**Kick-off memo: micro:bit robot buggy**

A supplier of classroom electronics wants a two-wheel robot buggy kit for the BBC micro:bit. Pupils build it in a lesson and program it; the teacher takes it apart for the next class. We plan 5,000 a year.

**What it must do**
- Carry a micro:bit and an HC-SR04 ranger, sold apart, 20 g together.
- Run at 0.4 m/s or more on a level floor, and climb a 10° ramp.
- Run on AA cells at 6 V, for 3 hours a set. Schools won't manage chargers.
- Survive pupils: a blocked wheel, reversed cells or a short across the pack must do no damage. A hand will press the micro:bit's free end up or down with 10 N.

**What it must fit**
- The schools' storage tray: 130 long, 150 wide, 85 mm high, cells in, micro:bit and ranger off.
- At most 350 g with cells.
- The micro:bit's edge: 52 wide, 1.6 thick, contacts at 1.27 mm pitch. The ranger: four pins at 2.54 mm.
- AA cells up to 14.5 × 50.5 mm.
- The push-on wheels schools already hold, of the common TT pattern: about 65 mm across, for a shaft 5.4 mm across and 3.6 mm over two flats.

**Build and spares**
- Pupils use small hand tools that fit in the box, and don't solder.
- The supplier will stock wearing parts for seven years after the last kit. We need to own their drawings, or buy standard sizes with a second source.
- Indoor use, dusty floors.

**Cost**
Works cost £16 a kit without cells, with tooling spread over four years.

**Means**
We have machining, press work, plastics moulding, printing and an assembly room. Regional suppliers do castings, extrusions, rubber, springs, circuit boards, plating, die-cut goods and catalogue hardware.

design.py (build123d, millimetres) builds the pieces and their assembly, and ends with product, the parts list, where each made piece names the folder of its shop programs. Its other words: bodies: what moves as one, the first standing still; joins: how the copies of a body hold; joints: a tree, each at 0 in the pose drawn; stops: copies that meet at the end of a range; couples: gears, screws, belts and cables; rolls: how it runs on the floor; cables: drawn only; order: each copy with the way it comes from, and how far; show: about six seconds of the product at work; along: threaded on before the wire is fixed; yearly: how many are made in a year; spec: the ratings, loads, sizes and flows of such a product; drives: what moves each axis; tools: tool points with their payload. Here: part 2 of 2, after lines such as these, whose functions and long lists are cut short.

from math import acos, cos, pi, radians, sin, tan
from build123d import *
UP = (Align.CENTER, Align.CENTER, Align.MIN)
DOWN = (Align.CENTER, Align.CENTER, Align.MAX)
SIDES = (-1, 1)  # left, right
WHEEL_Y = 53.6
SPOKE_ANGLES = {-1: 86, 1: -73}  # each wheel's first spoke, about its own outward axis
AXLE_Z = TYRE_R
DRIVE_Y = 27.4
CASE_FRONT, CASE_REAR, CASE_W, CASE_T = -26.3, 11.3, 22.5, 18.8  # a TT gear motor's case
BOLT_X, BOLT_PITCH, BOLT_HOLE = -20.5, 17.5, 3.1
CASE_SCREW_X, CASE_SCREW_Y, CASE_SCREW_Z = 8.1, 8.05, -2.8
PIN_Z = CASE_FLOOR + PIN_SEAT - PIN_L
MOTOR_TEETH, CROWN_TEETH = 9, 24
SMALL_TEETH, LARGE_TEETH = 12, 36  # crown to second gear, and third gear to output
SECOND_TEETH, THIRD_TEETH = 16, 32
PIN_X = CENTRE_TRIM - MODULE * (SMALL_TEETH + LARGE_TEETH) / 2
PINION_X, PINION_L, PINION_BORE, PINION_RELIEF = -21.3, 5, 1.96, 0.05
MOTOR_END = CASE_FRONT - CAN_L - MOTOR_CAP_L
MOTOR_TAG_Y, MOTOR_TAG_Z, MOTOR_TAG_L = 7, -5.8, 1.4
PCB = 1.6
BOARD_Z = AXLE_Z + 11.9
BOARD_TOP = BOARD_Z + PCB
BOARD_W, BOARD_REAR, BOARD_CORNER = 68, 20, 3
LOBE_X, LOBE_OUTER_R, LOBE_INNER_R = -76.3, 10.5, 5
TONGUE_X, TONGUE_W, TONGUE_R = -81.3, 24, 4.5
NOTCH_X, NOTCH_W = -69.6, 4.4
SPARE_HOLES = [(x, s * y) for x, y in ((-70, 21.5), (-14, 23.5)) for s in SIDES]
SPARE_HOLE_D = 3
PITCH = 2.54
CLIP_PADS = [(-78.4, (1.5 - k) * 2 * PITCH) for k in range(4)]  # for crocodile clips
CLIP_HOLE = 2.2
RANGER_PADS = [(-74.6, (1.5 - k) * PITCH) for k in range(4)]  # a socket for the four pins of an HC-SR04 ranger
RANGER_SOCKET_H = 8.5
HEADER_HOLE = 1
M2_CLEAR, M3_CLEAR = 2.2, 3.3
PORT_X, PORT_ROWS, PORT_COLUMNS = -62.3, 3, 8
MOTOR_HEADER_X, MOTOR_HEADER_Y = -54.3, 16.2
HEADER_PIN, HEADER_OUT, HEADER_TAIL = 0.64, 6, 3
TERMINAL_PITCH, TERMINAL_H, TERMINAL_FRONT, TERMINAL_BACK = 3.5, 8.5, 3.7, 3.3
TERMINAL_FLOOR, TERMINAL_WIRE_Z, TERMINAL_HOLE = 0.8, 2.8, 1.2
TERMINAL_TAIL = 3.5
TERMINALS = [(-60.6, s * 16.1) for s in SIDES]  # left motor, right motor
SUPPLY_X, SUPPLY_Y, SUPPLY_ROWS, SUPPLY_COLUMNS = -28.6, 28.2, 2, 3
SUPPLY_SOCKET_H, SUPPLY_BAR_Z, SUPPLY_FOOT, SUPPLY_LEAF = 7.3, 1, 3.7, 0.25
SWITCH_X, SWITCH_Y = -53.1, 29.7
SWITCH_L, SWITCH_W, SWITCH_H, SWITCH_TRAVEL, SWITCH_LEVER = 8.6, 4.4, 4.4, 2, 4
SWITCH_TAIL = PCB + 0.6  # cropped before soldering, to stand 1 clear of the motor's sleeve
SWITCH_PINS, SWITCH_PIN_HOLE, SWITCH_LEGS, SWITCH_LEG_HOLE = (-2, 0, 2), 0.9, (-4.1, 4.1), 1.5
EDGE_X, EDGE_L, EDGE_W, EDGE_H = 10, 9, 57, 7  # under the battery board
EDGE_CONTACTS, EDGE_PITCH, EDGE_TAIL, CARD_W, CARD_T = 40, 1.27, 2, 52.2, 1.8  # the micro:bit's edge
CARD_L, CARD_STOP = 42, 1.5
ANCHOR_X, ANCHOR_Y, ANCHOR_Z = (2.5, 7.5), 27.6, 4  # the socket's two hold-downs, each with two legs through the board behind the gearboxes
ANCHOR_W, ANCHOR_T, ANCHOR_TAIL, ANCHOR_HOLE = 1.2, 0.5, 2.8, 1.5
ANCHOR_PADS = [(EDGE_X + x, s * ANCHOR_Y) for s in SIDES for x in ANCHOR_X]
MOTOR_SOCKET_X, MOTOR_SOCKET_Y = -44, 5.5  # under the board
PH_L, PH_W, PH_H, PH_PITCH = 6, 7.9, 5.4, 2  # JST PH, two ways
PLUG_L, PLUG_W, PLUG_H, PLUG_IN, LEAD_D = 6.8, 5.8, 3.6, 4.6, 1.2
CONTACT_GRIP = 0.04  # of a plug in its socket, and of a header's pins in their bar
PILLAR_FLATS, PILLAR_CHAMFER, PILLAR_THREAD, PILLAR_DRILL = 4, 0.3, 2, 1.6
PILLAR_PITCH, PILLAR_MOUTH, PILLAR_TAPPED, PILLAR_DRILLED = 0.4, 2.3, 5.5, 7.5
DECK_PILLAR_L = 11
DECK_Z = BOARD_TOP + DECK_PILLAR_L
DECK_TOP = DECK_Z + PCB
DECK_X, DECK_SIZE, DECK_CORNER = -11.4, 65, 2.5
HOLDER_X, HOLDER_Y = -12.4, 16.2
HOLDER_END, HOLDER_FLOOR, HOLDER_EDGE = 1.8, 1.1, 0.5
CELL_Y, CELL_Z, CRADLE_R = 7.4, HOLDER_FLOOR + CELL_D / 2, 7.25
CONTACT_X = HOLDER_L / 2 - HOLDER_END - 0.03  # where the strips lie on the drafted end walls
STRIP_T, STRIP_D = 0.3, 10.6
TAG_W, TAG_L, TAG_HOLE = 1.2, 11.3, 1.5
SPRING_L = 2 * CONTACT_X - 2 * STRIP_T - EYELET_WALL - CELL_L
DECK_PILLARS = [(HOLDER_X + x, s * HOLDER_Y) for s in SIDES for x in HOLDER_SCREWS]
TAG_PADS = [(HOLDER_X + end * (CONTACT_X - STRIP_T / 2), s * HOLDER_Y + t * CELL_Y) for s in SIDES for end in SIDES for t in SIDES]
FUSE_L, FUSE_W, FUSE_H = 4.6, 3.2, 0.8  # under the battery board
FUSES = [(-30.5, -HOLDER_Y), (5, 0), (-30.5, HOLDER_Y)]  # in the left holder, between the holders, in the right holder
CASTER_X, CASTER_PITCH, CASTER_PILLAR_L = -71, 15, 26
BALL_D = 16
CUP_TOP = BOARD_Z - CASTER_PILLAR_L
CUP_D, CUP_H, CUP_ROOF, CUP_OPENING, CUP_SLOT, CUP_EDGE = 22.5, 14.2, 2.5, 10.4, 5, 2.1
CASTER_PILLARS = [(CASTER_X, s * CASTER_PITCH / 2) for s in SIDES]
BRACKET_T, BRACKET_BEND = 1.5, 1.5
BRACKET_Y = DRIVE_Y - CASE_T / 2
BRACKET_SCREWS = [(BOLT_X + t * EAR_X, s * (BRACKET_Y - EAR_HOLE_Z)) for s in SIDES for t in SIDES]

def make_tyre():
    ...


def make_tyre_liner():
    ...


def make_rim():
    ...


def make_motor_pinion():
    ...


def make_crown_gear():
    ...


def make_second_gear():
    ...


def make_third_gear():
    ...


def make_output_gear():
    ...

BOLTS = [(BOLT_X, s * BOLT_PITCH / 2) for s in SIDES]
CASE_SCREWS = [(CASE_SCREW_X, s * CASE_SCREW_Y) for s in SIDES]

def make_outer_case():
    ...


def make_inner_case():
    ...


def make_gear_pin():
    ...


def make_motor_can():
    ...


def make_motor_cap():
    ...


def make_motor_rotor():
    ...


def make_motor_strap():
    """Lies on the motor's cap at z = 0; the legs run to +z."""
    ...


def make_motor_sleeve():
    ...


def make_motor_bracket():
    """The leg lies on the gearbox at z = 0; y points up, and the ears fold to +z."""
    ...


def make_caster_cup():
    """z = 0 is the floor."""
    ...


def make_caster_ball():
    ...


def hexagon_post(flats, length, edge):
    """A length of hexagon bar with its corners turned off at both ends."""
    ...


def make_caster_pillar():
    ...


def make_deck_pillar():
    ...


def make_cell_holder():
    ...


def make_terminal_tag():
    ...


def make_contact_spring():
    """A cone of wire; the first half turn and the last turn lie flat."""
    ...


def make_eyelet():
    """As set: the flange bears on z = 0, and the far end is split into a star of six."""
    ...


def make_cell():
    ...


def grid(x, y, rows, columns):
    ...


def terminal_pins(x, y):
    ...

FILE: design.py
def main_board_outline():
    with BuildSketch(mode=Mode.PRIVATE) as outline:
        with BuildLine():
            notch = TONGUE_W / 2 + NOTCH_W
            throat = NOTCH_X - 1.2
            FilletPolyline((TONGUE_X, 0), (TONGUE_X, TONGUE_W / 2), (throat, TONGUE_W / 2), radius=TONGUE_R)
            ThreePointArc((throat, TONGUE_W / 2), (NOTCH_X, (TONGUE_W + NOTCH_W) / 2), (throat, notch))
            FilletPolyline((throat, notch), (LOBE_X, notch), (LOBE_X, notch + LOBE_INNER_R + 1), radius=LOBE_INNER_R)
            FilletPolyline((LOBE_X, notch + LOBE_INNER_R + 1), (LOBE_X, BOARD_W / 2), (0, BOARD_W / 2), radius=LOBE_OUTER_R)
            FilletPolyline((0, BOARD_W / 2), (BOARD_REAR, BOARD_W / 2), (BOARD_REAR, 0), radius=BOARD_CORNER)
            mirror(about=Plane.XZ)
        make_face()
    return outline.sketch


def make_main_board():
    holes = [(SPARE_HOLES, SPARE_HOLE_D), (CLIP_PADS, CLIP_HOLE), (CASTER_PILLARS + DECK_PILLARS, M2_CLEAR), (BRACKET_SCREWS, M3_CLEAR),
             (RANGER_PADS + grid(PORT_X, 0, PORT_ROWS, PORT_COLUMNS), HEADER_HOLE),
             ([p for s in SIDES for p in grid(MOTOR_HEADER_X, s * MOTOR_HEADER_Y, 1, 2)], HEADER_HOLE),
             ([p for place in TERMINALS for p in terminal_pins(*place)], TERMINAL_HOLE), (ANCHOR_PADS, ANCHOR_HOLE),
             ([(SWITCH_X + x, SWITCH_Y) for x in SWITCH_PINS], SWITCH_PIN_HOLE), ([(SWITCH_X + x, SWITCH_Y) for x in SWITCH_LEGS], SWITCH_LEG_HOLE)]
    with BuildPart() as board:
        with BuildSketch():
            add(main_board_outline())
            for places, d in holes:
                with Locations(*places):
                    Circle(d / 2, mode=Mode.SUBTRACT)
        extrude(amount=PCB, dir=(0, 0, 1))
    return board.part


def battery_board_outline():
    with BuildSketch(mode=Mode.PRIVATE) as outline:
        with Locations((DECK_X, 0)):
            RectangleRounded(DECK_SIZE, DECK_SIZE, DECK_CORNER)
    return outline.sketch


def make_battery_board():
    with BuildPart() as board:
        with BuildSketch():
            add(battery_board_outline())
            for places, d in ((DECK_PILLARS, M2_CLEAR), (TAG_PADS, TAG_HOLE)):
                with Locations(*places):
                    Circle(d / 2, mode=Mode.SUBTRACT)
        extrude(amount=PCB)
    return board.part


# ================================================================ parts on the main board: each stands on z = 0
def header_pins(rows, columns):
    with BuildPart(mode=Mode.PRIVATE) as pin:
        with Locations((0, 0, -HEADER_TAIL)):
            Box(HEADER_PIN, HEADER_PIN, HEADER_TAIL + PITCH + HEADER_OUT, align=UP)
        chamfer(pin.edges().group_by(Axis.Z)[-1], 0.15)
    with BuildPart(mode=Mode.PRIVATE) as pins:
        with Locations(*grid(0, 0, rows, columns)):
            add(pin.part)
    return pins.part


def header_bar(rows, columns):
    with BuildPart() as bar:
        with BuildSketch():
            Rectangle(rows * PITCH, columns * PITCH)
            with GridLocations(rows * PITCH, PITCH, 2, columns + 1):
                Rectangle(PITCH / 4, PITCH / 4, rotation=45, mode=Mode.SUBTRACT)  # where the strip snaps
            with Locations(*grid(0, 0, rows, columns)):
                Rectangle(HEADER_PIN - CONTACT_GRIP, HEADER_PIN - CONTACT_GRIP, mode=Mode.SUBTRACT)
        extrude(amount=PITCH)
    return bar.part


def make_port_header_bar():
    return header_bar(PORT_ROWS, PORT_COLUMNS)


def make_port_header_pins():
    return header_pins(PORT_ROWS, PORT_COLUMNS)


def make_motor_header_bar():
    return header_bar(1, 2)


def make_motor_header_pins():
    return header_pins(1, 2)


def make_supply_header_bar():
    return header_bar(SUPPLY_ROWS, SUPPLY_COLUMNS)


def supply_rows(section, width):
    """Two rows of contacts from the section of one, which has its foot toward +x."""
    with BuildPart(mode=Mode.PRIVATE) as contact:
        extrude(section, amount=width / 2, both=True)
    with BuildPart(mode=Mode.PRIVATE) as rows:
        with GridLocations(0, PITCH, 1, SUPPLY_COLUMNS):
            add(contact.part)
        mirror(about=Plane.YZ)
    return rows.part


def make_supply_header_pins():
    back, face, tip = (PITCH - HEADER_PIN) / 2, (PITCH + HEADER_PIN) / 2, SUPPLY_BAR_Z + PITCH + HEADER_OUT
    with BuildSketch(Plane.XZ) as pin:
        Polygon((back, 0), (SUPPLY_FOOT, 0), (SUPPLY_FOOT, HEADER_PIN), (face, HEADER_PIN), (face, tip), (back, tip), align=None)
        chamfer(pin.vertices().group_by(Axis.Y)[-1], 0.15)
    return supply_rows(pin.sketch, HEADER_PIN)


def make_supply_contacts():
    face, top = (PITCH + HEADER_PIN) / 2 - CONTACT_GRIP, SUPPLY_SOCKET_H - 1.5
    with BuildSketch(Plane.XZ) as leaf:
        Polygon((face, 0), (SUPPLY_FOOT, 0), (SUPPLY_FOOT, SUPPLY_LEAF), (face + SUPPLY_LEAF, SUPPLY_LEAF), (face + SUPPLY_LEAF, top), (face, top - 0.5), align=None)
    return supply_rows(leaf.sketch, HEADER_PIN)


def make_supply_socket():
    with BuildPart() as socket:
        Box(SUPPLY_ROWS * PITCH, SUPPLY_COLUMNS * PITCH, SUPPLY_SOCKET_H, align=UP)
        with Locations(*[(x, y, SUPPLY_SOCKET_H) for x, y in grid(0, 0, SUPPLY_ROWS, SUPPLY_COLUMNS)]):
            Box(HEADER_HOLE, HEADER_HOLE, HEADER_OUT + 0.5, align=DOWN, mode=Mode.SUBTRACT)
            Cone(HEADER_HOLE / 2 - 0.1, HEADER_HOLE, 0.6, align=DOWN, mode=Mode.SUBTRACT)
        add(make_supply_contacts(), mode=Mode.SUBTRACT)
    return socket.part


def make_ranger_socket():
    with BuildPart() as socket:
        Box(PITCH, len(RANGER_PADS) * PITCH, RANGER_SOCKET_H, align=UP)
        with Locations(*[(x, y, RANGER_SOCKET_H) for x, y in grid(0, 0, 1, len(RANGER_PADS))]):
            Box(HEADER_HOLE, HEADER_HOLE, RANGER_SOCKET_H - 1, align=DOWN, mode=Mode.SUBTRACT)
            Cone(HEADER_HOLE / 2 - 0.1, HEADER_HOLE, 0.6, align=DOWN, mode=Mode.SUBTRACT)
        with Locations(*grid(0, 0, 1, len(RANGER_PADS))):
            Box(HEADER_PIN, HEADER_PIN, HEADER_TAIL, align=DOWN)
    return socket.part


def make_fuse():
    with BuildPart() as fuse:
        Box(FUSE_W, FUSE_L, FUSE_H, align=UP)
    return fuse.part


def make_terminal_clamps():
    """Cages, screws and pins; the wires enter from -x."""
    with BuildPart() as clamps:
        with Locations(*terminal_pins(0, 0)):
            with Locations((0, 0, TERMINAL_FLOOR)):
                Cylinder(0.45, TERMINAL_FLOOR + TERMINAL_TAIL, align=DOWN)
                Box(3, 2.6, 5 - TERMINAL_FLOOR, align=UP)
                Cylinder(1.25, TERMINAL_H - 0.7 - TERMINAL_FLOOR, align=UP)
            with Locations((0, 0, TERMINAL_WIRE_Z)):
                Box(3, 1.8, 2, mode=Mode.SUBTRACT)
            with Locations((0, 0, TERMINAL_H - 0.7)):
                Box(0.5, 3, 1.2, mode=Mode.SUBTRACT)
    return clamps.part


def make_terminal_housing():
    with BuildPart() as housing:
        with BuildSketch(Plane.XZ):
            Polygon((-TERMINAL_FRONT, 0), (TERMINAL_BACK, 0), (TERMINAL_BACK, TERMINAL_H), (-2.2, TERMINAL_H), (-TERMINAL_FRONT, 5), align=None)
        extrude(amount=TERMINAL_PITCH + 0.05, both=True)
        with Locations(*terminal_pins(0, 0)):
            Cylinder(0.45, TERMINAL_FLOOR, align=UP, mode=Mode.SUBTRACT)
            with Locations((0, 0, TERMINAL_FLOOR)):
                Box(3, 2.6, 5 - TERMINAL_FLOOR, align=UP, mode=Mode.SUBTRACT)
            with Locations((0, 0, 5)):
                Cylinder(1.4, TERMINAL_H, align=UP, mode=Mode.SUBTRACT)
            with Locations((-TERMINAL_FRONT, 0, TERMINAL_WIRE_Z)):
                Box(4.6, 2.6, 3.2, mode=Mode.SUBTRACT)
            with Locations((2.4, 0, TERMINAL_H)):
                Box(0.9, 2.4, 3, mode=Mode.SUBTRACT)
    return housing.part


def make_switch_frame():
    """The steel frame of a right-angle slide switch; the lever points to +y."""
    with BuildPart() as frame:
        with Locations((0, 0.2, 0)):
            Box(SWITCH_L, SWITCH_W - 0.4, SWITCH_H, align=UP)
            fillet(frame.edges().filter_by(Axis.Y).group_by(Axis.Z)[-1], 0.4)
        Box(SWITCH_L - 0.6, SWITCH_W - 0.6, SWITCH_H - 0.3, align=UP, mode=Mode.SUBTRACT)
        with Locations((0, 0, SWITCH_H / 2)):
            Box(2 + SWITCH_TRAVEL, 2 * SWITCH_W, SWITCH_H - 1.4, mode=Mode.SUBTRACT)
        with Locations((0, -SWITCH_W / 2, SWITCH_H)):
            Box(2, 2.4, 1, mode=Mode.SUBTRACT)  # notch for the base's lug
        with Locations(*[(x, 0, 0) for x in SWITCH_LEGS]):
            Box(0.3, 1.1, SWITCH_TAIL, align=DOWN)
    return frame.part


def make_switch_base():
    with BuildPart() as base:
        with Locations((0, -0.15, 0)):
            Box(SWITCH_L - 0.6, SWITCH_W - 0.3, SWITCH_H - 0.3, align=UP)
        with Locations((0, -SWITCH_W / 2, 0)):
            Box(1.8, 1.1, SWITCH_H, align=(Align.CENTER, Align.MIN, Align.MIN))
        with Locations((0, SWITCH_W / 2, SWITCH_H / 2)):
            Box(2 + SWITCH_TRAVEL, 4, 1.6, mode=Mode.SUBTRACT)
        with Locations(*[(x, 0, 0) for x in SWITCH_PINS]):
            Box(0.6, 0.4, SWITCH_TAIL, align=DOWN)
    return base.part


def make_switch_lever():
    with BuildPart() as lever:  # at the rear end of its travel: off
        with Locations((SWITCH_TRAVEL / 2, SWITCH_W / 2 - 1.95, SWITCH_H / 2)):
            Box(2, SWITCH_LEVER + 1.95, 1.5, align=(Align.CENTER, Align.MIN, Align.CENTER))
        with Locations((SWITCH_TRAVEL / 2, SWITCH_W / 2 + SWITCH_LEVER, SWITCH_H / 2)):
            Box(0.5, 0.5, 2, rotation=(0, 0, 45), mode=Mode.SUBTRACT)
    return lever.part


def make_edge_contacts():  # one row: the micro:bit has signals on its upper face only
    with BuildPart() as contact:
        with BuildSketch(Plane.XZ):
            top = EDGE_H / 2 + CARD_T / 2
            Polygon((-EDGE_TAIL, 0), (0, 0), (0, top), (EDGE_L - 3, top), (EDGE_L - 3, top + 0.3), (-0.3, top + 0.3), (-0.3, 0.3), (-EDGE_TAIL, 0.3), align=None)
        extrude(amount=0.2, both=True)
    with BuildPart() as contacts:
        with GridLocations(0, EDGE_PITCH, 1, EDGE_CONTACTS):
            add(contact.part)
    return contacts.part


def make_edge_anchors():
    """Two staples that straddle the housing's ends: 10 N on the card's end pulls a leg with 26 N, 43 MPa."""
    front, rear = ANCHOR_X
    with BuildPart() as staple:
        with BuildSketch(Plane.XZ) as outline:
            with Locations(((front + rear) / 2, -ANCHOR_TAIL)):
                Rectangle(rear - front + ANCHOR_W, ANCHOR_TAIL + EDGE_H, align=(Align.CENTER, Align.MIN))
                Rectangle(rear - front - ANCHOR_W, ANCHOR_TAIL + ANCHOR_Z, align=(Align.CENTER, Align.MIN), mode=Mode.SUBTRACT)
            chamfer(outline.vertices().group_by(Axis.Y)[0], 0.3)
        extrude(amount=ANCHOR_T / 2, both=True)
    with BuildPart() as anchors:
        with GridLocations(0, 2 * ANCHOR_Y, 1, 2):
            add(staple.part)
    return anchors.part


def make_edge_socket():
    """The card goes in from +x."""
    with BuildPart() as socket:
        Box(EDGE_L, EDGE_W, EDGE_H, align=(Align.MIN, Align.CENTER, Align.MIN))
        with BuildSketch(Plane.YZ.offset(EDGE_L)):
            with Locations((0, EDGE_H / 2)):
                Rectangle(CARD_W + 2, CARD_T + 2)
        extrude(amount=-1, taper=45, mode=Mode.SUBTRACT)
        with Locations((EDGE_L, 0, EDGE_H / 2)):
            Box(2 * (EDGE_L - CARD_STOP), CARD_W, CARD_T, mode=Mode.SUBTRACT)
        add(make_edge_contacts(), mode=Mode.SUBTRACT)
        add(make_edge_anchors(), mode=Mode.SUBTRACT)
    return socket.part


def make_motor_plug():
    """As it sits in its socket, whose mouth is at x = 0."""
    with BuildPart() as plug:
        with Locations((PLUG_IN, 0, PH_H / 2)):
            Box(PLUG_L, PLUG_W, PLUG_H, align=(Align.MAX, Align.CENTER, Align.CENTER))
            with Locations((0, 0, PLUG_H / 2)):
                Box(PLUG_IN, 1.6, 0.8, align=(Align.MAX, Align.CENTER, Align.MIN))  # key
        with Locations(*[Location((PLUG_IN - PLUG_L, s * PH_PITCH / 2, PH_H / 2), (0, 90, 0)) for s in SIDES]):
            Cylinder(LEAD_D / 2 + 0.1, 4, mode=Mode.SUBTRACT)
    return plug.part


def make_motor_socket():
    with BuildPart() as socket:
        Box(PH_L, PH_W, PH_H, align=(Align.MIN, Align.CENTER, Align.MIN))
        with Locations((0, 0, PH_H / 2)):
            Box(2 * PLUG_IN, PLUG_W - CONTACT_GRIP, PLUG_H, mode=Mode.SUBTRACT)
            Box(2 * PLUG_IN, 1.7, PH_H, align=UP, mode=Mode.SUBTRACT)
        with Locations(*[(PH_L, s * PH_PITCH / 2, 0) for s in SIDES]):
            Box(2.4, 0.5, 0.3, align=(Align.MIN, Align.CENTER, Align.MIN))
    return socket.part


# ================================================================ screws and nuts
def pan_screw(d, length, head_d, head_h, point):
    """Cross-recessed pan head; the head bears on z = 0."""
    with BuildPart() as screw:
        with BuildSketch(Plane.XZ):
            with BuildLine():
                Polyline((head_d / 2, 0.45 * head_h), (head_d / 2, 0), (d / 2, 0), (d / 2, point[1] - length), (point[0], -length), (0, -length), (0, head_h), (0.27 * head_d, head_h))
                TangentArc((0.27 * head_d, head_h), (head_d / 2, 0.45 * head_h), tangent=(1, -0.3))
            make_face()
        revolve(axis=Axis.Z)
        for angle in (0, 90):
            with BuildSketch(Plane.XZ.rotated((0, 0, angle))):
                Polygon((-0.27 * head_d, head_h), (-0.1 * d, 0.25 * head_h), (0.1 * d, 0.25 * head_h), (0.27 * head_d, head_h), align=None)
            extrude(amount=0.12 * d, both=True, mode=Mode.SUBTRACT)
    return screw.part


def make_pillar_screw():
    return pan_screw(2, 6, 4, 1.6, (0.75, 0.25))


def make_deck_screw():
    return pan_screw(2, 8, 4, 1.6, (0.75, 0.25))


def make_bracket_screw():
    return pan_screw(3, 8, 5.6, 2.4, (1.15, 0.35))


def make_motor_bolt():
    return pan_screw(3, 25, 5.6, 2.4, (1.15, 0.35))


def make_case_screw():
    return pan_screw(2, 8, 3.8, 1.66, (0.2, 1.6))


def make_lock_nut():
    with BuildPart() as nut:
        add(hexagon_post(5.5, 2.4, 0.35))
        Cylinder(2.6, 4, align=UP)
        fillet(nut.edges().group_by(Axis.Z)[-1], 0.4)
        Cylinder(1.5, 4, align=UP, mode=Mode.SUBTRACT)
    return nut.part


# ================================================================ places
def drive(side):
    """The frame of a gear motor: the right one is the left one turned over about the motor's axis."""
    return Location((0, side * DRIVE_Y, AXLE_Z), (-90 * side, 0, 0))


def gear_angles(side):
    """Output, third, second and crown gear and the motor's pinion, each with a gap facing the last one's tooth."""
    output = SPOKE_ANGLES[side]
    third = (180 - LARGE_TEETH * (output - 180)) / SMALL_TEETH
    second = 180 + (180 - THIRD_TEETH * third) / SECOND_TEETH
    crown = (180 - LARGE_TEETH * (second - 180)) / SMALL_TEETH
    return output, third, second, crown, (180 - CROWN_TEETH * (crown - 180)) / MOTOR_TEETH


def gear(side, stage, x):
    return drive(side) * Location((x, 0, 0), (0, 0, gear_angles(side)[stage]))


def wheel(side):
    return gear(side, 0, 0) * Location((0, 0, WHEEL_Y - DRIVE_Y))


def motor(side, x=CASE_FRONT):
    return drive(side) * Location(Plane.YZ.offset(x))


def rotor(side, x=CASE_FRONT):
    return motor(side, x) * Rot(0, 0, gear_angles(side)[4] - 90)


def holder(side):
    return Location((HOLDER_X, side * HOLDER_Y, DECK_TOP))


def contact(side, end, cell, inward=0):
    """On a cell's axis at a holder's front (-1) or rear (1) wall: z points into the holder, y up."""
    return holder(side) * Location(Plane((end * (CONTACT_X - inward), cell * CELL_Y, CELL_Z), (0, -end, 0), (-end, 0, 0)))


def on_board(x, y):
    return Location((x, y, BOARD_TOP))


def under_board(x, y):
    return Location((x, y, BOARD_Z), (180, 0, 0))


FLIP = Rot(180, 0, 0)

if __name__ == "__main__":
    pillar_screw, eyelet, spring, cell, tag = make_pillar_screw(), make_eyelet(), make_contact_spring(), make_cell(), make_terminal_tag()
    rim, tyre, liner, ball = make_rim(), make_tyre(), make_tyre_liner(), make_caster_ball()
    outer_case, inner_case, pin, case_screw = make_outer_case(), make_inner_case(), make_gear_pin(), make_case_screw()
    output_gear, third_gear, second_gear, crown_gear, pinion = make_output_gear(), make_third_gear(), make_second_gear(), make_crown_gear(), make_motor_pinion()
    can, cap, motor_rotor, strap, sleeve = make_motor_can(), make_motor_cap(), make_motor_rotor(), make_motor_strap(), make_motor_sleeve()
    bracket, bolt, nut, bracket_screw = make_motor_bracket(), make_motor_bolt(), make_lock_nut(), make_bracket_screw()
    cell_holder, fuse, deck_pillar, caster_pillar = make_cell_holder(), make_fuse(), make_deck_pillar(), make_caster_pillar()
    housing, clamps, short_bar, short_pins = make_terminal_housing(), make_terminal_clamps(), make_motor_header_bar(), make_motor_header_pins()
    motor_socket, motor_plug, deck_screw = make_motor_socket(), make_motor_plug(), make_deck_screw()
    assembly = Compound(children=[
        Location((0, 0, BOARD_Z)) * make_main_board(),  # Main board-1
        *[on_board(*place) * housing for place in TERMINALS],  # Terminal housing
        *[on_board(*place) * clamps for place in TERMINALS],  # Terminal clamps
        on_board(PORT_X, 0) * make_port_header_bar(),  # Port header bar-1
        on_board(PORT_X, 0) * make_port_header_pins(),  # Port header pins-1
        *[on_board(MOTOR_HEADER_X, s * MOTOR_HEADER_Y) * short_bar for s in SIDES],  # Motor header bar
        *[on_board(MOTOR_HEADER_X, s * MOTOR_HEADER_Y) * short_pins for s in SIDES],  # Motor header pins
        on_board(SWITCH_X, SWITCH_Y) * make_switch_frame(),  # Switch frame-1
        on_board(SWITCH_X, SWITCH_Y) * make_switch_base(),  # Switch base-1
        on_board(SWITCH_X, SWITCH_Y) * make_switch_lever(),  # Switch lever-1
        on_board(EDGE_X, 0) * make_edge_socket(),  # Edge socket-1
        on_board(EDGE_X, 0) * make_edge_contacts(),  # Edge contacts-1
        on_board(EDGE_X, 0) * make_edge_anchors(),  # Edge anchors-1
        on_board(SUPPLY_X, SUPPLY_Y) * make_supply_socket(),  # Supply socket-1
        on_board(SUPPLY_X, SUPPLY_Y) * make_supply_contacts(),  # Supply contacts-1
        on_board(RANGER_PADS[0][0], 0) * make_ranger_socket(),  # Ranger socket-1
        *[under_board(MOTOR_SOCKET_X, s * MOTOR_SOCKET_Y) * motor_socket for s in SIDES],  # Motor socket
        *[under_board(MOTOR_SOCKET_X, s * MOTOR_SOCKET_Y) * motor_plug for s in SIDES],  # Motor plug
        Location((CASTER_X, 0, 0)) * make_caster_cup(),  # Caster cup-1
        Location((CASTER_X, 0, BALL_D / 2)) * ball,  # Caster ball-1
        *[Location((x, y, CUP_TOP)) * caster_pillar for x, y in CASTER_PILLARS],  # Caster pillar
        *[Location((x, y, CUP_TOP - CUP_ROOF)) * FLIP * pillar_screw for x, y in CASTER_PILLARS],  # Pillar screw
        *[on_board(x, y) * pillar_screw for x, y in CASTER_PILLARS],  # Pillar screw
        *[on_board(x, y) * deck_pillar for x, y in DECK_PILLARS],  # Deck pillar
        *[under_board(x, y) * pillar_screw for x, y in DECK_PILLARS],  # Pillar screw
        *[Location((x, y, DECK_TOP + HOLDER_FLOOR)) * deck_screw for x, y in DECK_PILLARS],  # Deck screw
        Location((0, 0, DECK_Z)) * make_battery_board(),  # Battery board-1
        Location((SUPPLY_X, SUPPLY_Y, DECK_Z - SUPPLY_BAR_Z)) * FLIP * make_supply_header_bar(),  # Supply header bar-1
        Location((SUPPLY_X, SUPPLY_Y, DECK_Z)) * FLIP * make_supply_header_pins(),  # Supply header pins-1
        *[Location((x, y, DECK_Z)) * FLIP * fuse for x, y in FUSES],  # Fuse
        *[holder(s) * cell_holder for s in SIDES],  # Cell holder
        *[contact(s, end, t) * tag for s in SIDES for end in SIDES for t in SIDES],  # Terminal tag
        *[contact(s, end, t, STRIP_T) * eyelet for s in SIDES for end in SIDES for t in SIDES],  # Eyelet
        *[contact(s, t, t, STRIP_T) * spring for s in SIDES for t in SIDES],  # Contact spring
        *[contact(s, t, t, STRIP_T + SPRING_L) * cell for s in SIDES for t in SIDES],  # Cell
        *[drive(s) * outer_case for s in SIDES],  # Outer case
        *[drive(s) * FLIP * inner_case for s in SIDES],  # Inner case
        *[drive(s) * Location((x, y, CASE_SCREW_Z)) * FLIP * case_screw for s in SIDES for x, y in CASE_SCREWS],  # Case screw
        *[drive(s) * Location((PIN_X, 0, PIN_Z)) * pin for s in SIDES],  # Gear pin
        *[gear(s, 0, 0) * output_gear for s in SIDES],  # Output gear
        *[gear(s, 1, PIN_X) * third_gear for s in SIDES],  # Third gear
        *[gear(s, 2, 0) * second_gear for s in SIDES],  # Second gear
        *[gear(s, 3, PIN_X) * crown_gear for s in SIDES],  # Crown gear
        *[rotor(s, PINION_X) * pinion for s in SIDES],  # Motor pinion
        *[rotor(s) * motor_rotor for s in SIDES],  # Motor rotor
        *[motor(s) * can for s in SIDES],  # Motor can
        *[motor(s) * cap for s in SIDES],  # Motor cap
        *[motor(s, MOTOR_END) * strap for s in SIDES],  # Motor strap
        *[drive(s) * sleeve for s in SIDES],  # Motor sleeve
        *[Location(Plane((BOLT_X, s * BRACKET_Y, AXLE_Z), (s, 0, 0), (0, -s, 0))) * bracket for s in SIDES],  # Motor bracket
        *[drive(s) * Location((x, y, CASE_T / 2)) * bolt for s in SIDES for x, y in BOLTS],  # Motor bolt
        *[drive(s) * Location((x, y, -CASE_T / 2 - BRACKET_T)) * FLIP * nut for s in SIDES for x, y in BOLTS],  # Lock nut
        *[Location((x, y, BOARD_Z - BRACKET_T)) * FLIP * nut for x, y in BRACKET_SCREWS],  # Lock nut
        *[on_board(x, y) * bracket_screw for x, y in BRACKET_SCREWS],  # Bracket screw
        *[wheel(s) * rim for s in SIDES],  # Rim
        *[wheel(s) * tyre for s in SIDES],  # Tyre
        *[wheel(s) * liner for s in SIDES],  # Tyre liner
    ])


# ================================================================ product
NAMES = {-1: "left", 1: "right"}
NUMBER = {-1: 1, 1: 2}
FORWARD = (0, -1, 0)  # a wheel that turns about this rolls toward the nose
ABOVE, BELOW, FRONT, REAR = (0, 0, 1), (0, 0, -1), (-1, 0, 0), (1, 0, 0)
MOTOR = "small brushed DC motor 130, 6 V, 9600 rpm, 1.2 A stalled, shaft end knurled"
SWITCH = "side-lever slide switch SK12D07, 1 pole, 2 positions, 0.3 A 30 V"
TERMINAL = "terminal block, 2 poles, pcb 3.5 mm, 1 mm2, 130 V, 10 A"
EDGE_SOCKET = "micro:bit edge connector, 40 contacts, 1.27 mm pitch, right angle, with through-hole hold-downs"
SUPPLY_SOCKET = "pin header, female 2x3, 2.54 mm pitch, 7.3 mm high, surface-mount, 3 A"
SUPPLY_HEADER = "pin header 2x3, 2.54 mm pitch, straight, surface-mount, 3 A"


def copies(piece, *numbers):
    return [f"{piece}-{n}" for n in numbers]


def made(folder, material, finish, **more):
    return {"folder": folder, "material": material, "finish": finish, **more}


def bought(name, material, finish, grams, **more):
    return {"bought": name, "material": material, "finish": finish, "grams": grams, **more}


def tapped(d, pitch, start, end):
    return {"male": False, "d": d, "pitch": pitch, "from": start, "to": end}


def put(names, way, travel):
    return {"put": names, "from": way, "travel": travel}


def drive_bodies(side):
    name, n = NAMES[side], NUMBER[side]
    return {f"{name} wheel": [f"Output gear-{n}", f"Rim-{n}", f"Tyre-{n}", f"Tyre liner-{n}"], f"{name} third gear": [f"Third gear-{n}"],
            f"{name} second gear": [f"Second gear-{n}"], f"{name} crown gear": [f"Crown gear-{n}"], f"{name} rotor": [f"Motor rotor-{n}", f"Motor pinion-{n}"]}


def drive_joints(side):
    axes = (("wheel", 0, FORWARD), ("third gear", PIN_X, FORWARD), ("second gear", 0, FORWARD), ("crown gear", PIN_X, FORWARD), ("rotor", CASE_FRONT, (-side, 0, 0)))
    return [{"name": f"{NAMES[side]} {part}", "type": "hinge", "on": "frame", "moves": f"{NAMES[side]} {part}", "at": (x, side * DRIVE_Y, AXLE_Z), "axis": axis} for part, x, axis in axes]


def drive_couples(side):
    name, n = NAMES[side], NUMBER[side]
    meshes = (("third gear", "wheel", LARGE_TEETH / SMALL_TEETH, "Third gear", "Output gear"), ("second gear", "third gear", THIRD_TEETH / SECOND_TEETH, "Second gear", "Third gear"),
              ("crown gear", "second gear", LARGE_TEETH / SMALL_TEETH, "Crown gear", "Second gear"), ("rotor", "crown gear", CROWN_TEETH / MOTOR_TEETH, "Motor pinion", "Crown gear"))
    return [{"follows": f"{name} {fast}", "drive": f"{name} {slow}", "ratio": -ratio, "between": [f"{a}-{n}", f"{b}-{n}"]} for fast, slow, ratio, a, b in meshes]


def side_joins(side):
    n = NUMBER[side]
    pairs = (("Motor pinion", "Motor rotor", "press"), ("Rim", "Output gear", "press"), ("Gear pin", "Outer case", "press"), ("Gear pin", "Inner case", "press"),
             ("Motor strap", "Outer case", "snap"), ("Motor strap", "Inner case", "snap"), ("Motor header pins", "Motor header bar", "press"),
             ("Tyre", "Rim", "clamp"), ("Tyre liner", "Rim", "press"),  # both are stretched over the lips and grip by their own tension
             ("Motor sleeve", "Outer case", "clamp"), ("Motor sleeve", "Inner case", "clamp"),  # shrunk on; it also keeps the strap down on its hooks
             ("Motor plug", "Motor socket", "press"))  # held by its contacts and its friction lock
    left, right = 2 * n - 1, 2 * n
    tags = range(4 * n - 3, 4 * n + 1)  # front minus, front plus, rear plus, rear minus
    return [[f"{a}-{n}", f"{b}-{n}", how] for a, b, how in pairs] + [
        [f"Contact spring-{left}", f"Terminal tag-{tags[0]}", "solder"], [f"Contact spring-{right}", f"Terminal tag-{tags[3]}", "solder"],
        *[[f"Eyelet-{k}", f"Terminal tag-{k}", "stake"] for k in tags],
        *[[tag, "Battery board-1", "solder"] for tag in copies("Terminal tag", *tags)], *[[c, f"Cell holder-{n}", "snap"] for c in copies("Cell", left, right)]]


def gear_motor_steps(side):
    n, inner, outer = NUMBER[side], (0, -side, 0), (0, side, 0)
    return [{"group": f"motor {n}", "steps": [{"put": [f"Motor can-{n}", f"Motor cap-{n}", f"Motor rotor-{n}"]}, put([f"Motor pinion-{n}"], REAR, 8)]},
            {"group": f"gear motor {n}", "steps": [
                {"put": [f"Outer case-{n}"]}, *[put([f"{piece}-{n}"], inner, 40) for piece in ("Gear pin", "Output gear", "Third gear", "Second gear")],
                put([f"@motor {n}"], inner, 30), put([f"Crown gear-{n}"], inner, 30), put([f"Inner case-{n}"], inner, 30), put(copies("Case screw", 2 * n - 1, 2 * n), inner, 20),
                put([f"Motor strap-{n}"], FRONT, 30), put([f"Motor sleeve-{n}"], FRONT, 30), put([f"Motor bracket-{n}"], inner, 20),
                put(copies("Motor bolt", 2 * n - 1, 2 * n), outer, 30), put(copies("Lock nut", 2 * n - 1, 2 * n), inner, 15)]},
            put([f"@gear motor {n}"], BELOW, 30), put(copies("Bracket screw", 2 * n - 1, 2 * n), ABOVE, 15), put(copies("Lock nut", 2 * n + 3, 2 * n + 4), BELOW, 10)]

def holder_steps(side):
    n = NUMBER[side]
    front_minus, front_plus, rear_plus, rear_minus = range(4 * n - 3, 4 * n + 1)
    return [  # the springs are soldered on before the tags meet the plastic
        {"group": f"front minus tag {n}", "steps": [{"put": [f"Terminal tag-{front_minus}"]}, put([f"Contact spring-{2 * n - 1}"], REAR, 6)]},
        {"group": f"rear minus tag {n}", "steps": [{"put": [f"Terminal tag-{rear_minus}"]}, put([f"Contact spring-{2 * n}"], FRONT, 6)]},
        {"group": f"holder {n}", "steps": [
            {"put": [f"Cell holder-{n}"]}, put([f"@front minus tag {n}"], ABOVE, 25), put([f"@rear minus tag {n}"], ABOVE, 25),
            put([f"Terminal tag-{front_plus}"], ABOVE, 25), put([f"Terminal tag-{rear_plus}"], ABOVE, 25),
            put(copies("Eyelet", front_minus, front_plus), REAR, 8), put(copies("Eyelet", rear_plus, rear_minus), FRONT, 8)]}]


def wheel_steps(side):
    n, outer = NUMBER[side], (0, side, 0)
    return [{"group": f"wheel {n}", "steps": [{"put": [f"Rim-{n}"]}, put([f"Tyre liner-{n}"], outer, 30), put([f"Tyre-{n}"], outer, 35)]}, put([f"@wheel {n}"], outer, 20)]


def motor_lead(side, pole):
    """From a solder tag, inward and up, into the plug under the board."""
    tag = (MOTOR_END - MOTOR_TAG_L + 0.4, side * (DRIVE_Y + MOTOR_TAG_Z), AXLE_Z + pole * MOTOR_TAG_Y)
    plug = (MOTOR_SOCKET_X + PLUG_IN - PLUG_L, side * (MOTOR_SOCKET_Y + pole * PH_PITCH / 2), BOARD_Z - PH_H / 2)
    return {"d": LEAD_D, "finish": "red plastic" if pole > 0 else "black plastic", "through": [["frame", tag, (0, -side, 0)], ["frame", plug, REAR]]}


product = {
    "name": "Micro:bit two-wheel robot buggy",
    "yearly": 5000,
    "pieces": {
        "Main board": made("main_board", "FR4", "black"),
        "Battery board": made("battery_board", "FR4", "black"),
        "Cell holder": made("cell_holder", "PP", "black plastic"),
        "Terminal tag": made("terminal_tag", "steel DC01", "nickel"),
        "Caster pillar": made("caster_pillar", "brass C360", "brass", threads=[
            tapped(PILLAR_THREAD, PILLAR_PITCH, (0, 0, 0), (0, 0, PILLAR_TAPPED)), tapped(PILLAR_THREAD, PILLAR_PITCH, (0, 0, CASTER_PILLAR_L), (0, 0, CASTER_PILLAR_L - PILLAR_TAPPED))]),
        "Caster cup": made("caster_cup", "PA6", "black plastic"),
        "Motor bracket": made("motor_bracket", "structural steel S355", "zinc steel"),
        "Outer case": made("outer_case", "ABS", "#e6c222 plastic"),
        "Inner case": made("inner_case", "ABS", "#e6c222 plastic"),
        "Motor pinion": made("motor_pinion", "acetal (POM)", "white plastic"),
        "Crown gear": made("crown_gear", "PA6", "white plastic"),
        "Second gear": made("second_gear", "PA6", "white plastic"),
        "Third gear": made("third_gear", "acetal (POM)", "white plastic"),
        "Output gear": made("output_gear", "acetal (POM)", "white plastic"),
        "Motor strap": made("motor_strap", "PET", "clear", flexible=True),
        "Rim": made("rim", "ABS", "#dcaa14 plastic"),
        "Tyre": made("tyre", "rubber NR", "black rubber"),
        "Tyre liner": made("tyre_liner", "foam", "grey foam"),
        "Motor can": bought(MOTOR, "steel", "zinc steel", 10),
        "Motor cap": bought(MOTOR, "nylon", "black plastic", 1),
        "Motor rotor": bought(MOTOR, "steel", "steel", 6),
        "Motor sleeve": bought("heat-shrink sleeve 25 mm, 2:1, thin wall, cut 25 long", "polyolefin", "black rubber", 0.6, flexible=True),
        "Caster ball": bought("acetal ball 16 mm", "acetal (POM)", "white plastic", 3),
        "Cell": {"bought": "CELL AA", "finish": "white paint", "grams": 23},
        "Contact spring": bought("conical compression spring, 10 to 5.6 across, wire 0.6, free length 8, 1 N/mm, nickel-plated", "spring steel", "nickel", 0.15, flexible=True),
        "Eyelet": bought("tubular rivet 3 x 0.3 x 4, star-set, nickel-plated brass", "brass", "nickel", 0.13, set=True),
        "Terminal housing": bought(TERMINAL, "pa66", "black plastic", 0.3),
        "Terminal clamps": bought(TERMINAL, "brass, tinned", "tin", 0.6),
        "Port header bar": bought("pin header 3x8, 2.54 mm pitch, straight", "pbt", "black plastic", 0.47),
        "Port header pins": bought("pin header 3x8, 2.54 mm pitch, straight", "brass, gold flash", "gold", 0.96),
        "Motor header bar": bought("pin header 1x2, 2.54 mm pitch, straight", "pbt", "black plastic", 0.04),
        "Motor header pins": bought("pin header 1x2, 2.54 mm pitch, straight", "brass, gold flash", "gold", 0.08),
        "Switch frame": bought(SWITCH, "steel", "nickel", 0.2),
        "Switch base": bought(SWITCH, "pa66", "black plastic", 0.17),
        "Switch lever": bought(SWITCH, "pom", "black plastic", 0.04),
        "Edge socket": bought(EDGE_SOCKET, "pbt", "black plastic", 4),
        "Edge contacts": bought(EDGE_SOCKET, "phosphor bronze", "gold", 0.6),
        "Edge anchors": bought(EDGE_SOCKET, "brass, tinned", "tin", 0.3),
        "Supply socket": bought(SUPPLY_SOCKET, "pa66", "black plastic", 0.3),
        "Supply contacts": bought(SUPPLY_SOCKET, "phosphor bronze", "gold", 0.06),
        "Supply header bar": bought(SUPPLY_HEADER, "pa66", "black plastic", 0.12),
        "Supply header pins": bought(SUPPLY_HEADER, "brass, gold flash", "gold", 0.24),
        "Ranger socket": bought("pin header, female 1x4, 2.54 mm pitch, 8.5 mm high, straight", "pbt", "black plastic", 0.4),
        "Fuse": bought("resettable fuse, size 1812, surface-mount, holds 1.5 A, trips at 3 A", "FR4", "black plastic", 0.06),
        "Motor socket": bought("JST PH socket S2B-PH-SM4-TB, 2 A", "pa66", "white plastic", 0.3),
        "Motor plug": bought("JST PH plug PHR-2 with crimp contacts, 2 A", "pa66", "white plastic", 0.15),
        "Deck pillar": bought("hexagon standoff M2 x 11, tapped through, black nylon", "nylon", "black plastic", 0.14, threads=[
            tapped(PILLAR_THREAD, PILLAR_PITCH, (0, 0, z), (0, 0, DECK_PILLAR_L / 2)) for z in (0, DECK_PILLAR_L)]),
        "Gear pin": {"bought": "ISO2338 2x18"},
        "Pillar screw": {"bought": "ISO7045 M2x6"},  # the four in brass pillars carry a dry thread-lock patch
        "Deck screw": {"bought": "ISO7045 M2x8"},
        "Bracket screw": {"bought": "ISO7045 M3x8"},
        "Motor bolt": {"bought": "ISO7045 M3x25"},
        "Lock nut": {"bought": "ISO10511 M3"},
        "Case screw": {"bought": "TAPPING 2x8"},
    },
    "bodies": {"frame": ["Main board-1"], **drive_bodies(-1), **drive_bodies(1), "ball": ["Caster ball-1"], "switch lever": ["Switch lever-1"]},
    "joins": [*side_joins(-1), *side_joins(1), ["Caster ball-1", "Caster cup-1", "snap"], ["Port header pins-1", "Port header bar-1", "press"],
              ["Supply header pins-1", "Supply header bar-1", "press"], ["Supply header pins-1", "Battery board-1", "solder"],
              *[[fuse, "Battery board-1", "solder"] for fuse in copies("Fuse", 1, 2, 3)],
              *[[part, "Main board-1", "solder"] for part in (*copies("Terminal clamps", 1, 2), "Port header pins-1", *copies("Motor header pins", 1, 2),
                                                              "Switch frame-1", "Switch base-1", "Edge contacts-1", "Edge anchors-1", "Supply contacts-1", "Ranger socket-1", *copies("Motor socket", 1, 2))]],
    "joints": [*drive_joints(-1), *drive_joints(1),
               {"name": "caster", "type": "ball", "on": "frame", "moves": "ball", "at": (CASTER_X, 0, BALL_D / 2), "axis": FORWARD},
               {"name": "power", "type": "slide", "on": "frame", "moves": "switch lever", "at": (SWITCH_X, SWITCH_Y, BOARD_TOP + SWITCH_H / 2), "axis": FRONT, "range": [0, SWITCH_TRAVEL]}],
    "stops": [{"joint": "power", "at": at, "between": ["Switch lever-1", "Switch base-1"]} for at in (0, SWITCH_TRAVEL)],
    "couples": [*drive_couples(-1), *drive_couples(1)],
    # 9600 rpm / 48 = 200 rpm at the wheel, 0.69 m/s. The gear motor would stall at 1.2 A and 0.08 N m; the bridge holds it to 0.51 A, which gives
    # 0.08 x (0.51 - 0.16) / (1.2 - 0.16) = 0.027 N m, about what a tyre passes to the floor. A slope of 10 degrees asks 0.01, and 0.028 lifts the nose.
    # The limit doesn't act on braking: the program ramps the speed, over 0.5 s from full reverse to full forward.
    "drives": [{"joint": f"{NAMES[s]} wheel", "by": [f"Motor can-{NUMBER[s]}", f"Motor rotor-{NUMBER[s]}"], "rated": 0.02, "peak": 0.027, "speed": 1200, "brake": False} for s in SIDES],
    "rolls": {"along": FRONT, "wheels": [["left wheel", "Tyre-1"], ["right wheel", "Tyre-2"], ["caster.turn", "Caster ball-1"]]},
    "tools": [{"on": "Ranger socket-1", "at": (RANGER_PADS[0][0], 0, BOARD_TOP + RANGER_SOCKET_H), "payload_kg": 0.02}],
    # Rails: VBAT 6 V from four AA cells in series, 1.3 A with both motors stalled: on the battery board fuse F1 between the holders, and F2 and F3
    #        between the two cells of each (each holds 1.5 A, trips at 3), the deck's header, socket J1 (three pins a pole), and transistor Q2, which blocks reversed cells.
    #        VM 6 V behind transistor Q1, which the slide switch turns on; the switch is the stop, and cuts both drives and the logic.
    #        +3V3 from low-dropout regulator U2, 0.3 A, held down to a VM of 3.6 V: port header J8, U3, D2, and lamp D1, which shows that it is on.
    #        VCARD 3.1 V behind Schottky diode D2, 0.1 A: edge socket J9 (the micro:bit, sold apart). D2 keeps the micro:bit's USB supply off the board.
    #        +5V from charge pump U3, 0.1 A, held down to a VM of 3 V: the ranger, and one pin of J8.
    # Left motor: bridge B of U1 (DRV8833, 2 A peak; ports 0 and 8), socket J6, plug, two leads; terminal J2 and header J4 lie beside it.
    # Right motor: bridge A of U1 (ports 1 and 12), socket J7, plug, two leads; terminal J3 and header J5 lie beside it.
    # Sense resistors R6 and R7 hold each motor to 0.51 A: a blocked one takes 1.3 W, and warms by about 45 K.
    # Ranger, sold apart: +5V and port 15 at socket J10 and at the tongue's clip holes TP1 to TP4. There are no brakes, encoders or fans.
    "cables": [motor_lead(s, pole) for s in SIDES for pole in SIDES],
    "order": [
        {"put": ["Main board-1"]},
        put(["Edge socket-1", "Edge contacts-1", "Edge anchors-1"], ABOVE, 15), put(["Supply socket-1", "Supply contacts-1"], ABOVE, 15), put(copies("Motor socket", 1, 2), BELOW, 15),
        put(["Port header bar-1", "Port header pins-1"], ABOVE, 15), put(["Ranger socket-1"], ABOVE, 15),
        *[put([f"Terminal housing-{n}", f"Terminal clamps-{n}"], ABOVE, 15) for n in (1, 2)],
        *[put([f"Motor header bar-{n}", f"Motor header pins-{n}"], ABOVE, 15) for n in (1, 2)],
        put(["Switch frame-1", "Switch base-1", "Switch lever-1"], ABOVE, 15),
        {"group": "caster", "steps": [{"put": ["Caster cup-1"]}, put(copies("Caster pillar", 1, 2), ABOVE, 10), put(copies("Pillar screw", 1, 2), BELOW, 20), put(["Caster ball-1"], BELOW, 20)]},
        put(["@caster"], BELOW, 15), put(copies("Pillar screw", 3, 4), ABOVE, 15),
        put(copies("Deck pillar", 1, 2, 3, 4), ABOVE, 15), put(copies("Pillar screw", 5, 6, 7, 8), BELOW, 15),
        *gear_motor_steps(-1), *gear_motor_steps(1), put(copies("Motor plug", 1, 2), FRONT, 10),
        *holder_steps(-1), *holder_steps(1),
        {"group": "deck", "steps": [{"put": ["Battery board-1"]}, put(["Supply header bar-1", "Supply header pins-1"], BELOW, 15), put(copies("Fuse", 1, 2, 3), BELOW, 15), put(["@holder 1"], ABOVE, 15), put(["@holder 2"], ABOVE, 15)]},
        put(["@deck"], ABOVE, 20), put(copies("Deck screw", 1, 2, 3, 4), ABOVE, 25),
        *wheel_steps(-1), *wheel_steps(1),
        *[put([f"Cell-{n}"], ABOVE, 20) for n in (1, 2, 3, 4)],
    ],
    "show": [{"move": {"power": SWITCH_TRAVEL}, "seconds": 0.5}, {"light": True, "seconds": 0.3}, {"move": {"roll": 250}, "seconds": 2.2}, {"move": {"roll": 0}, "seconds": 2}],
    "spec": {"size": [115, 135, 74], "grams": 310, "volts": 6, "run_hours": 3,
             "loads": [{"on": "Edge socket-1", "newtons": 10, "way": way, "at": (EDGE_X + CARD_STOP + CARD_L, 0, BOARD_TOP + EDGE_H / 2)} for way in (ABOVE, BELOW)]},  # a hand on the micro:bit's end
}
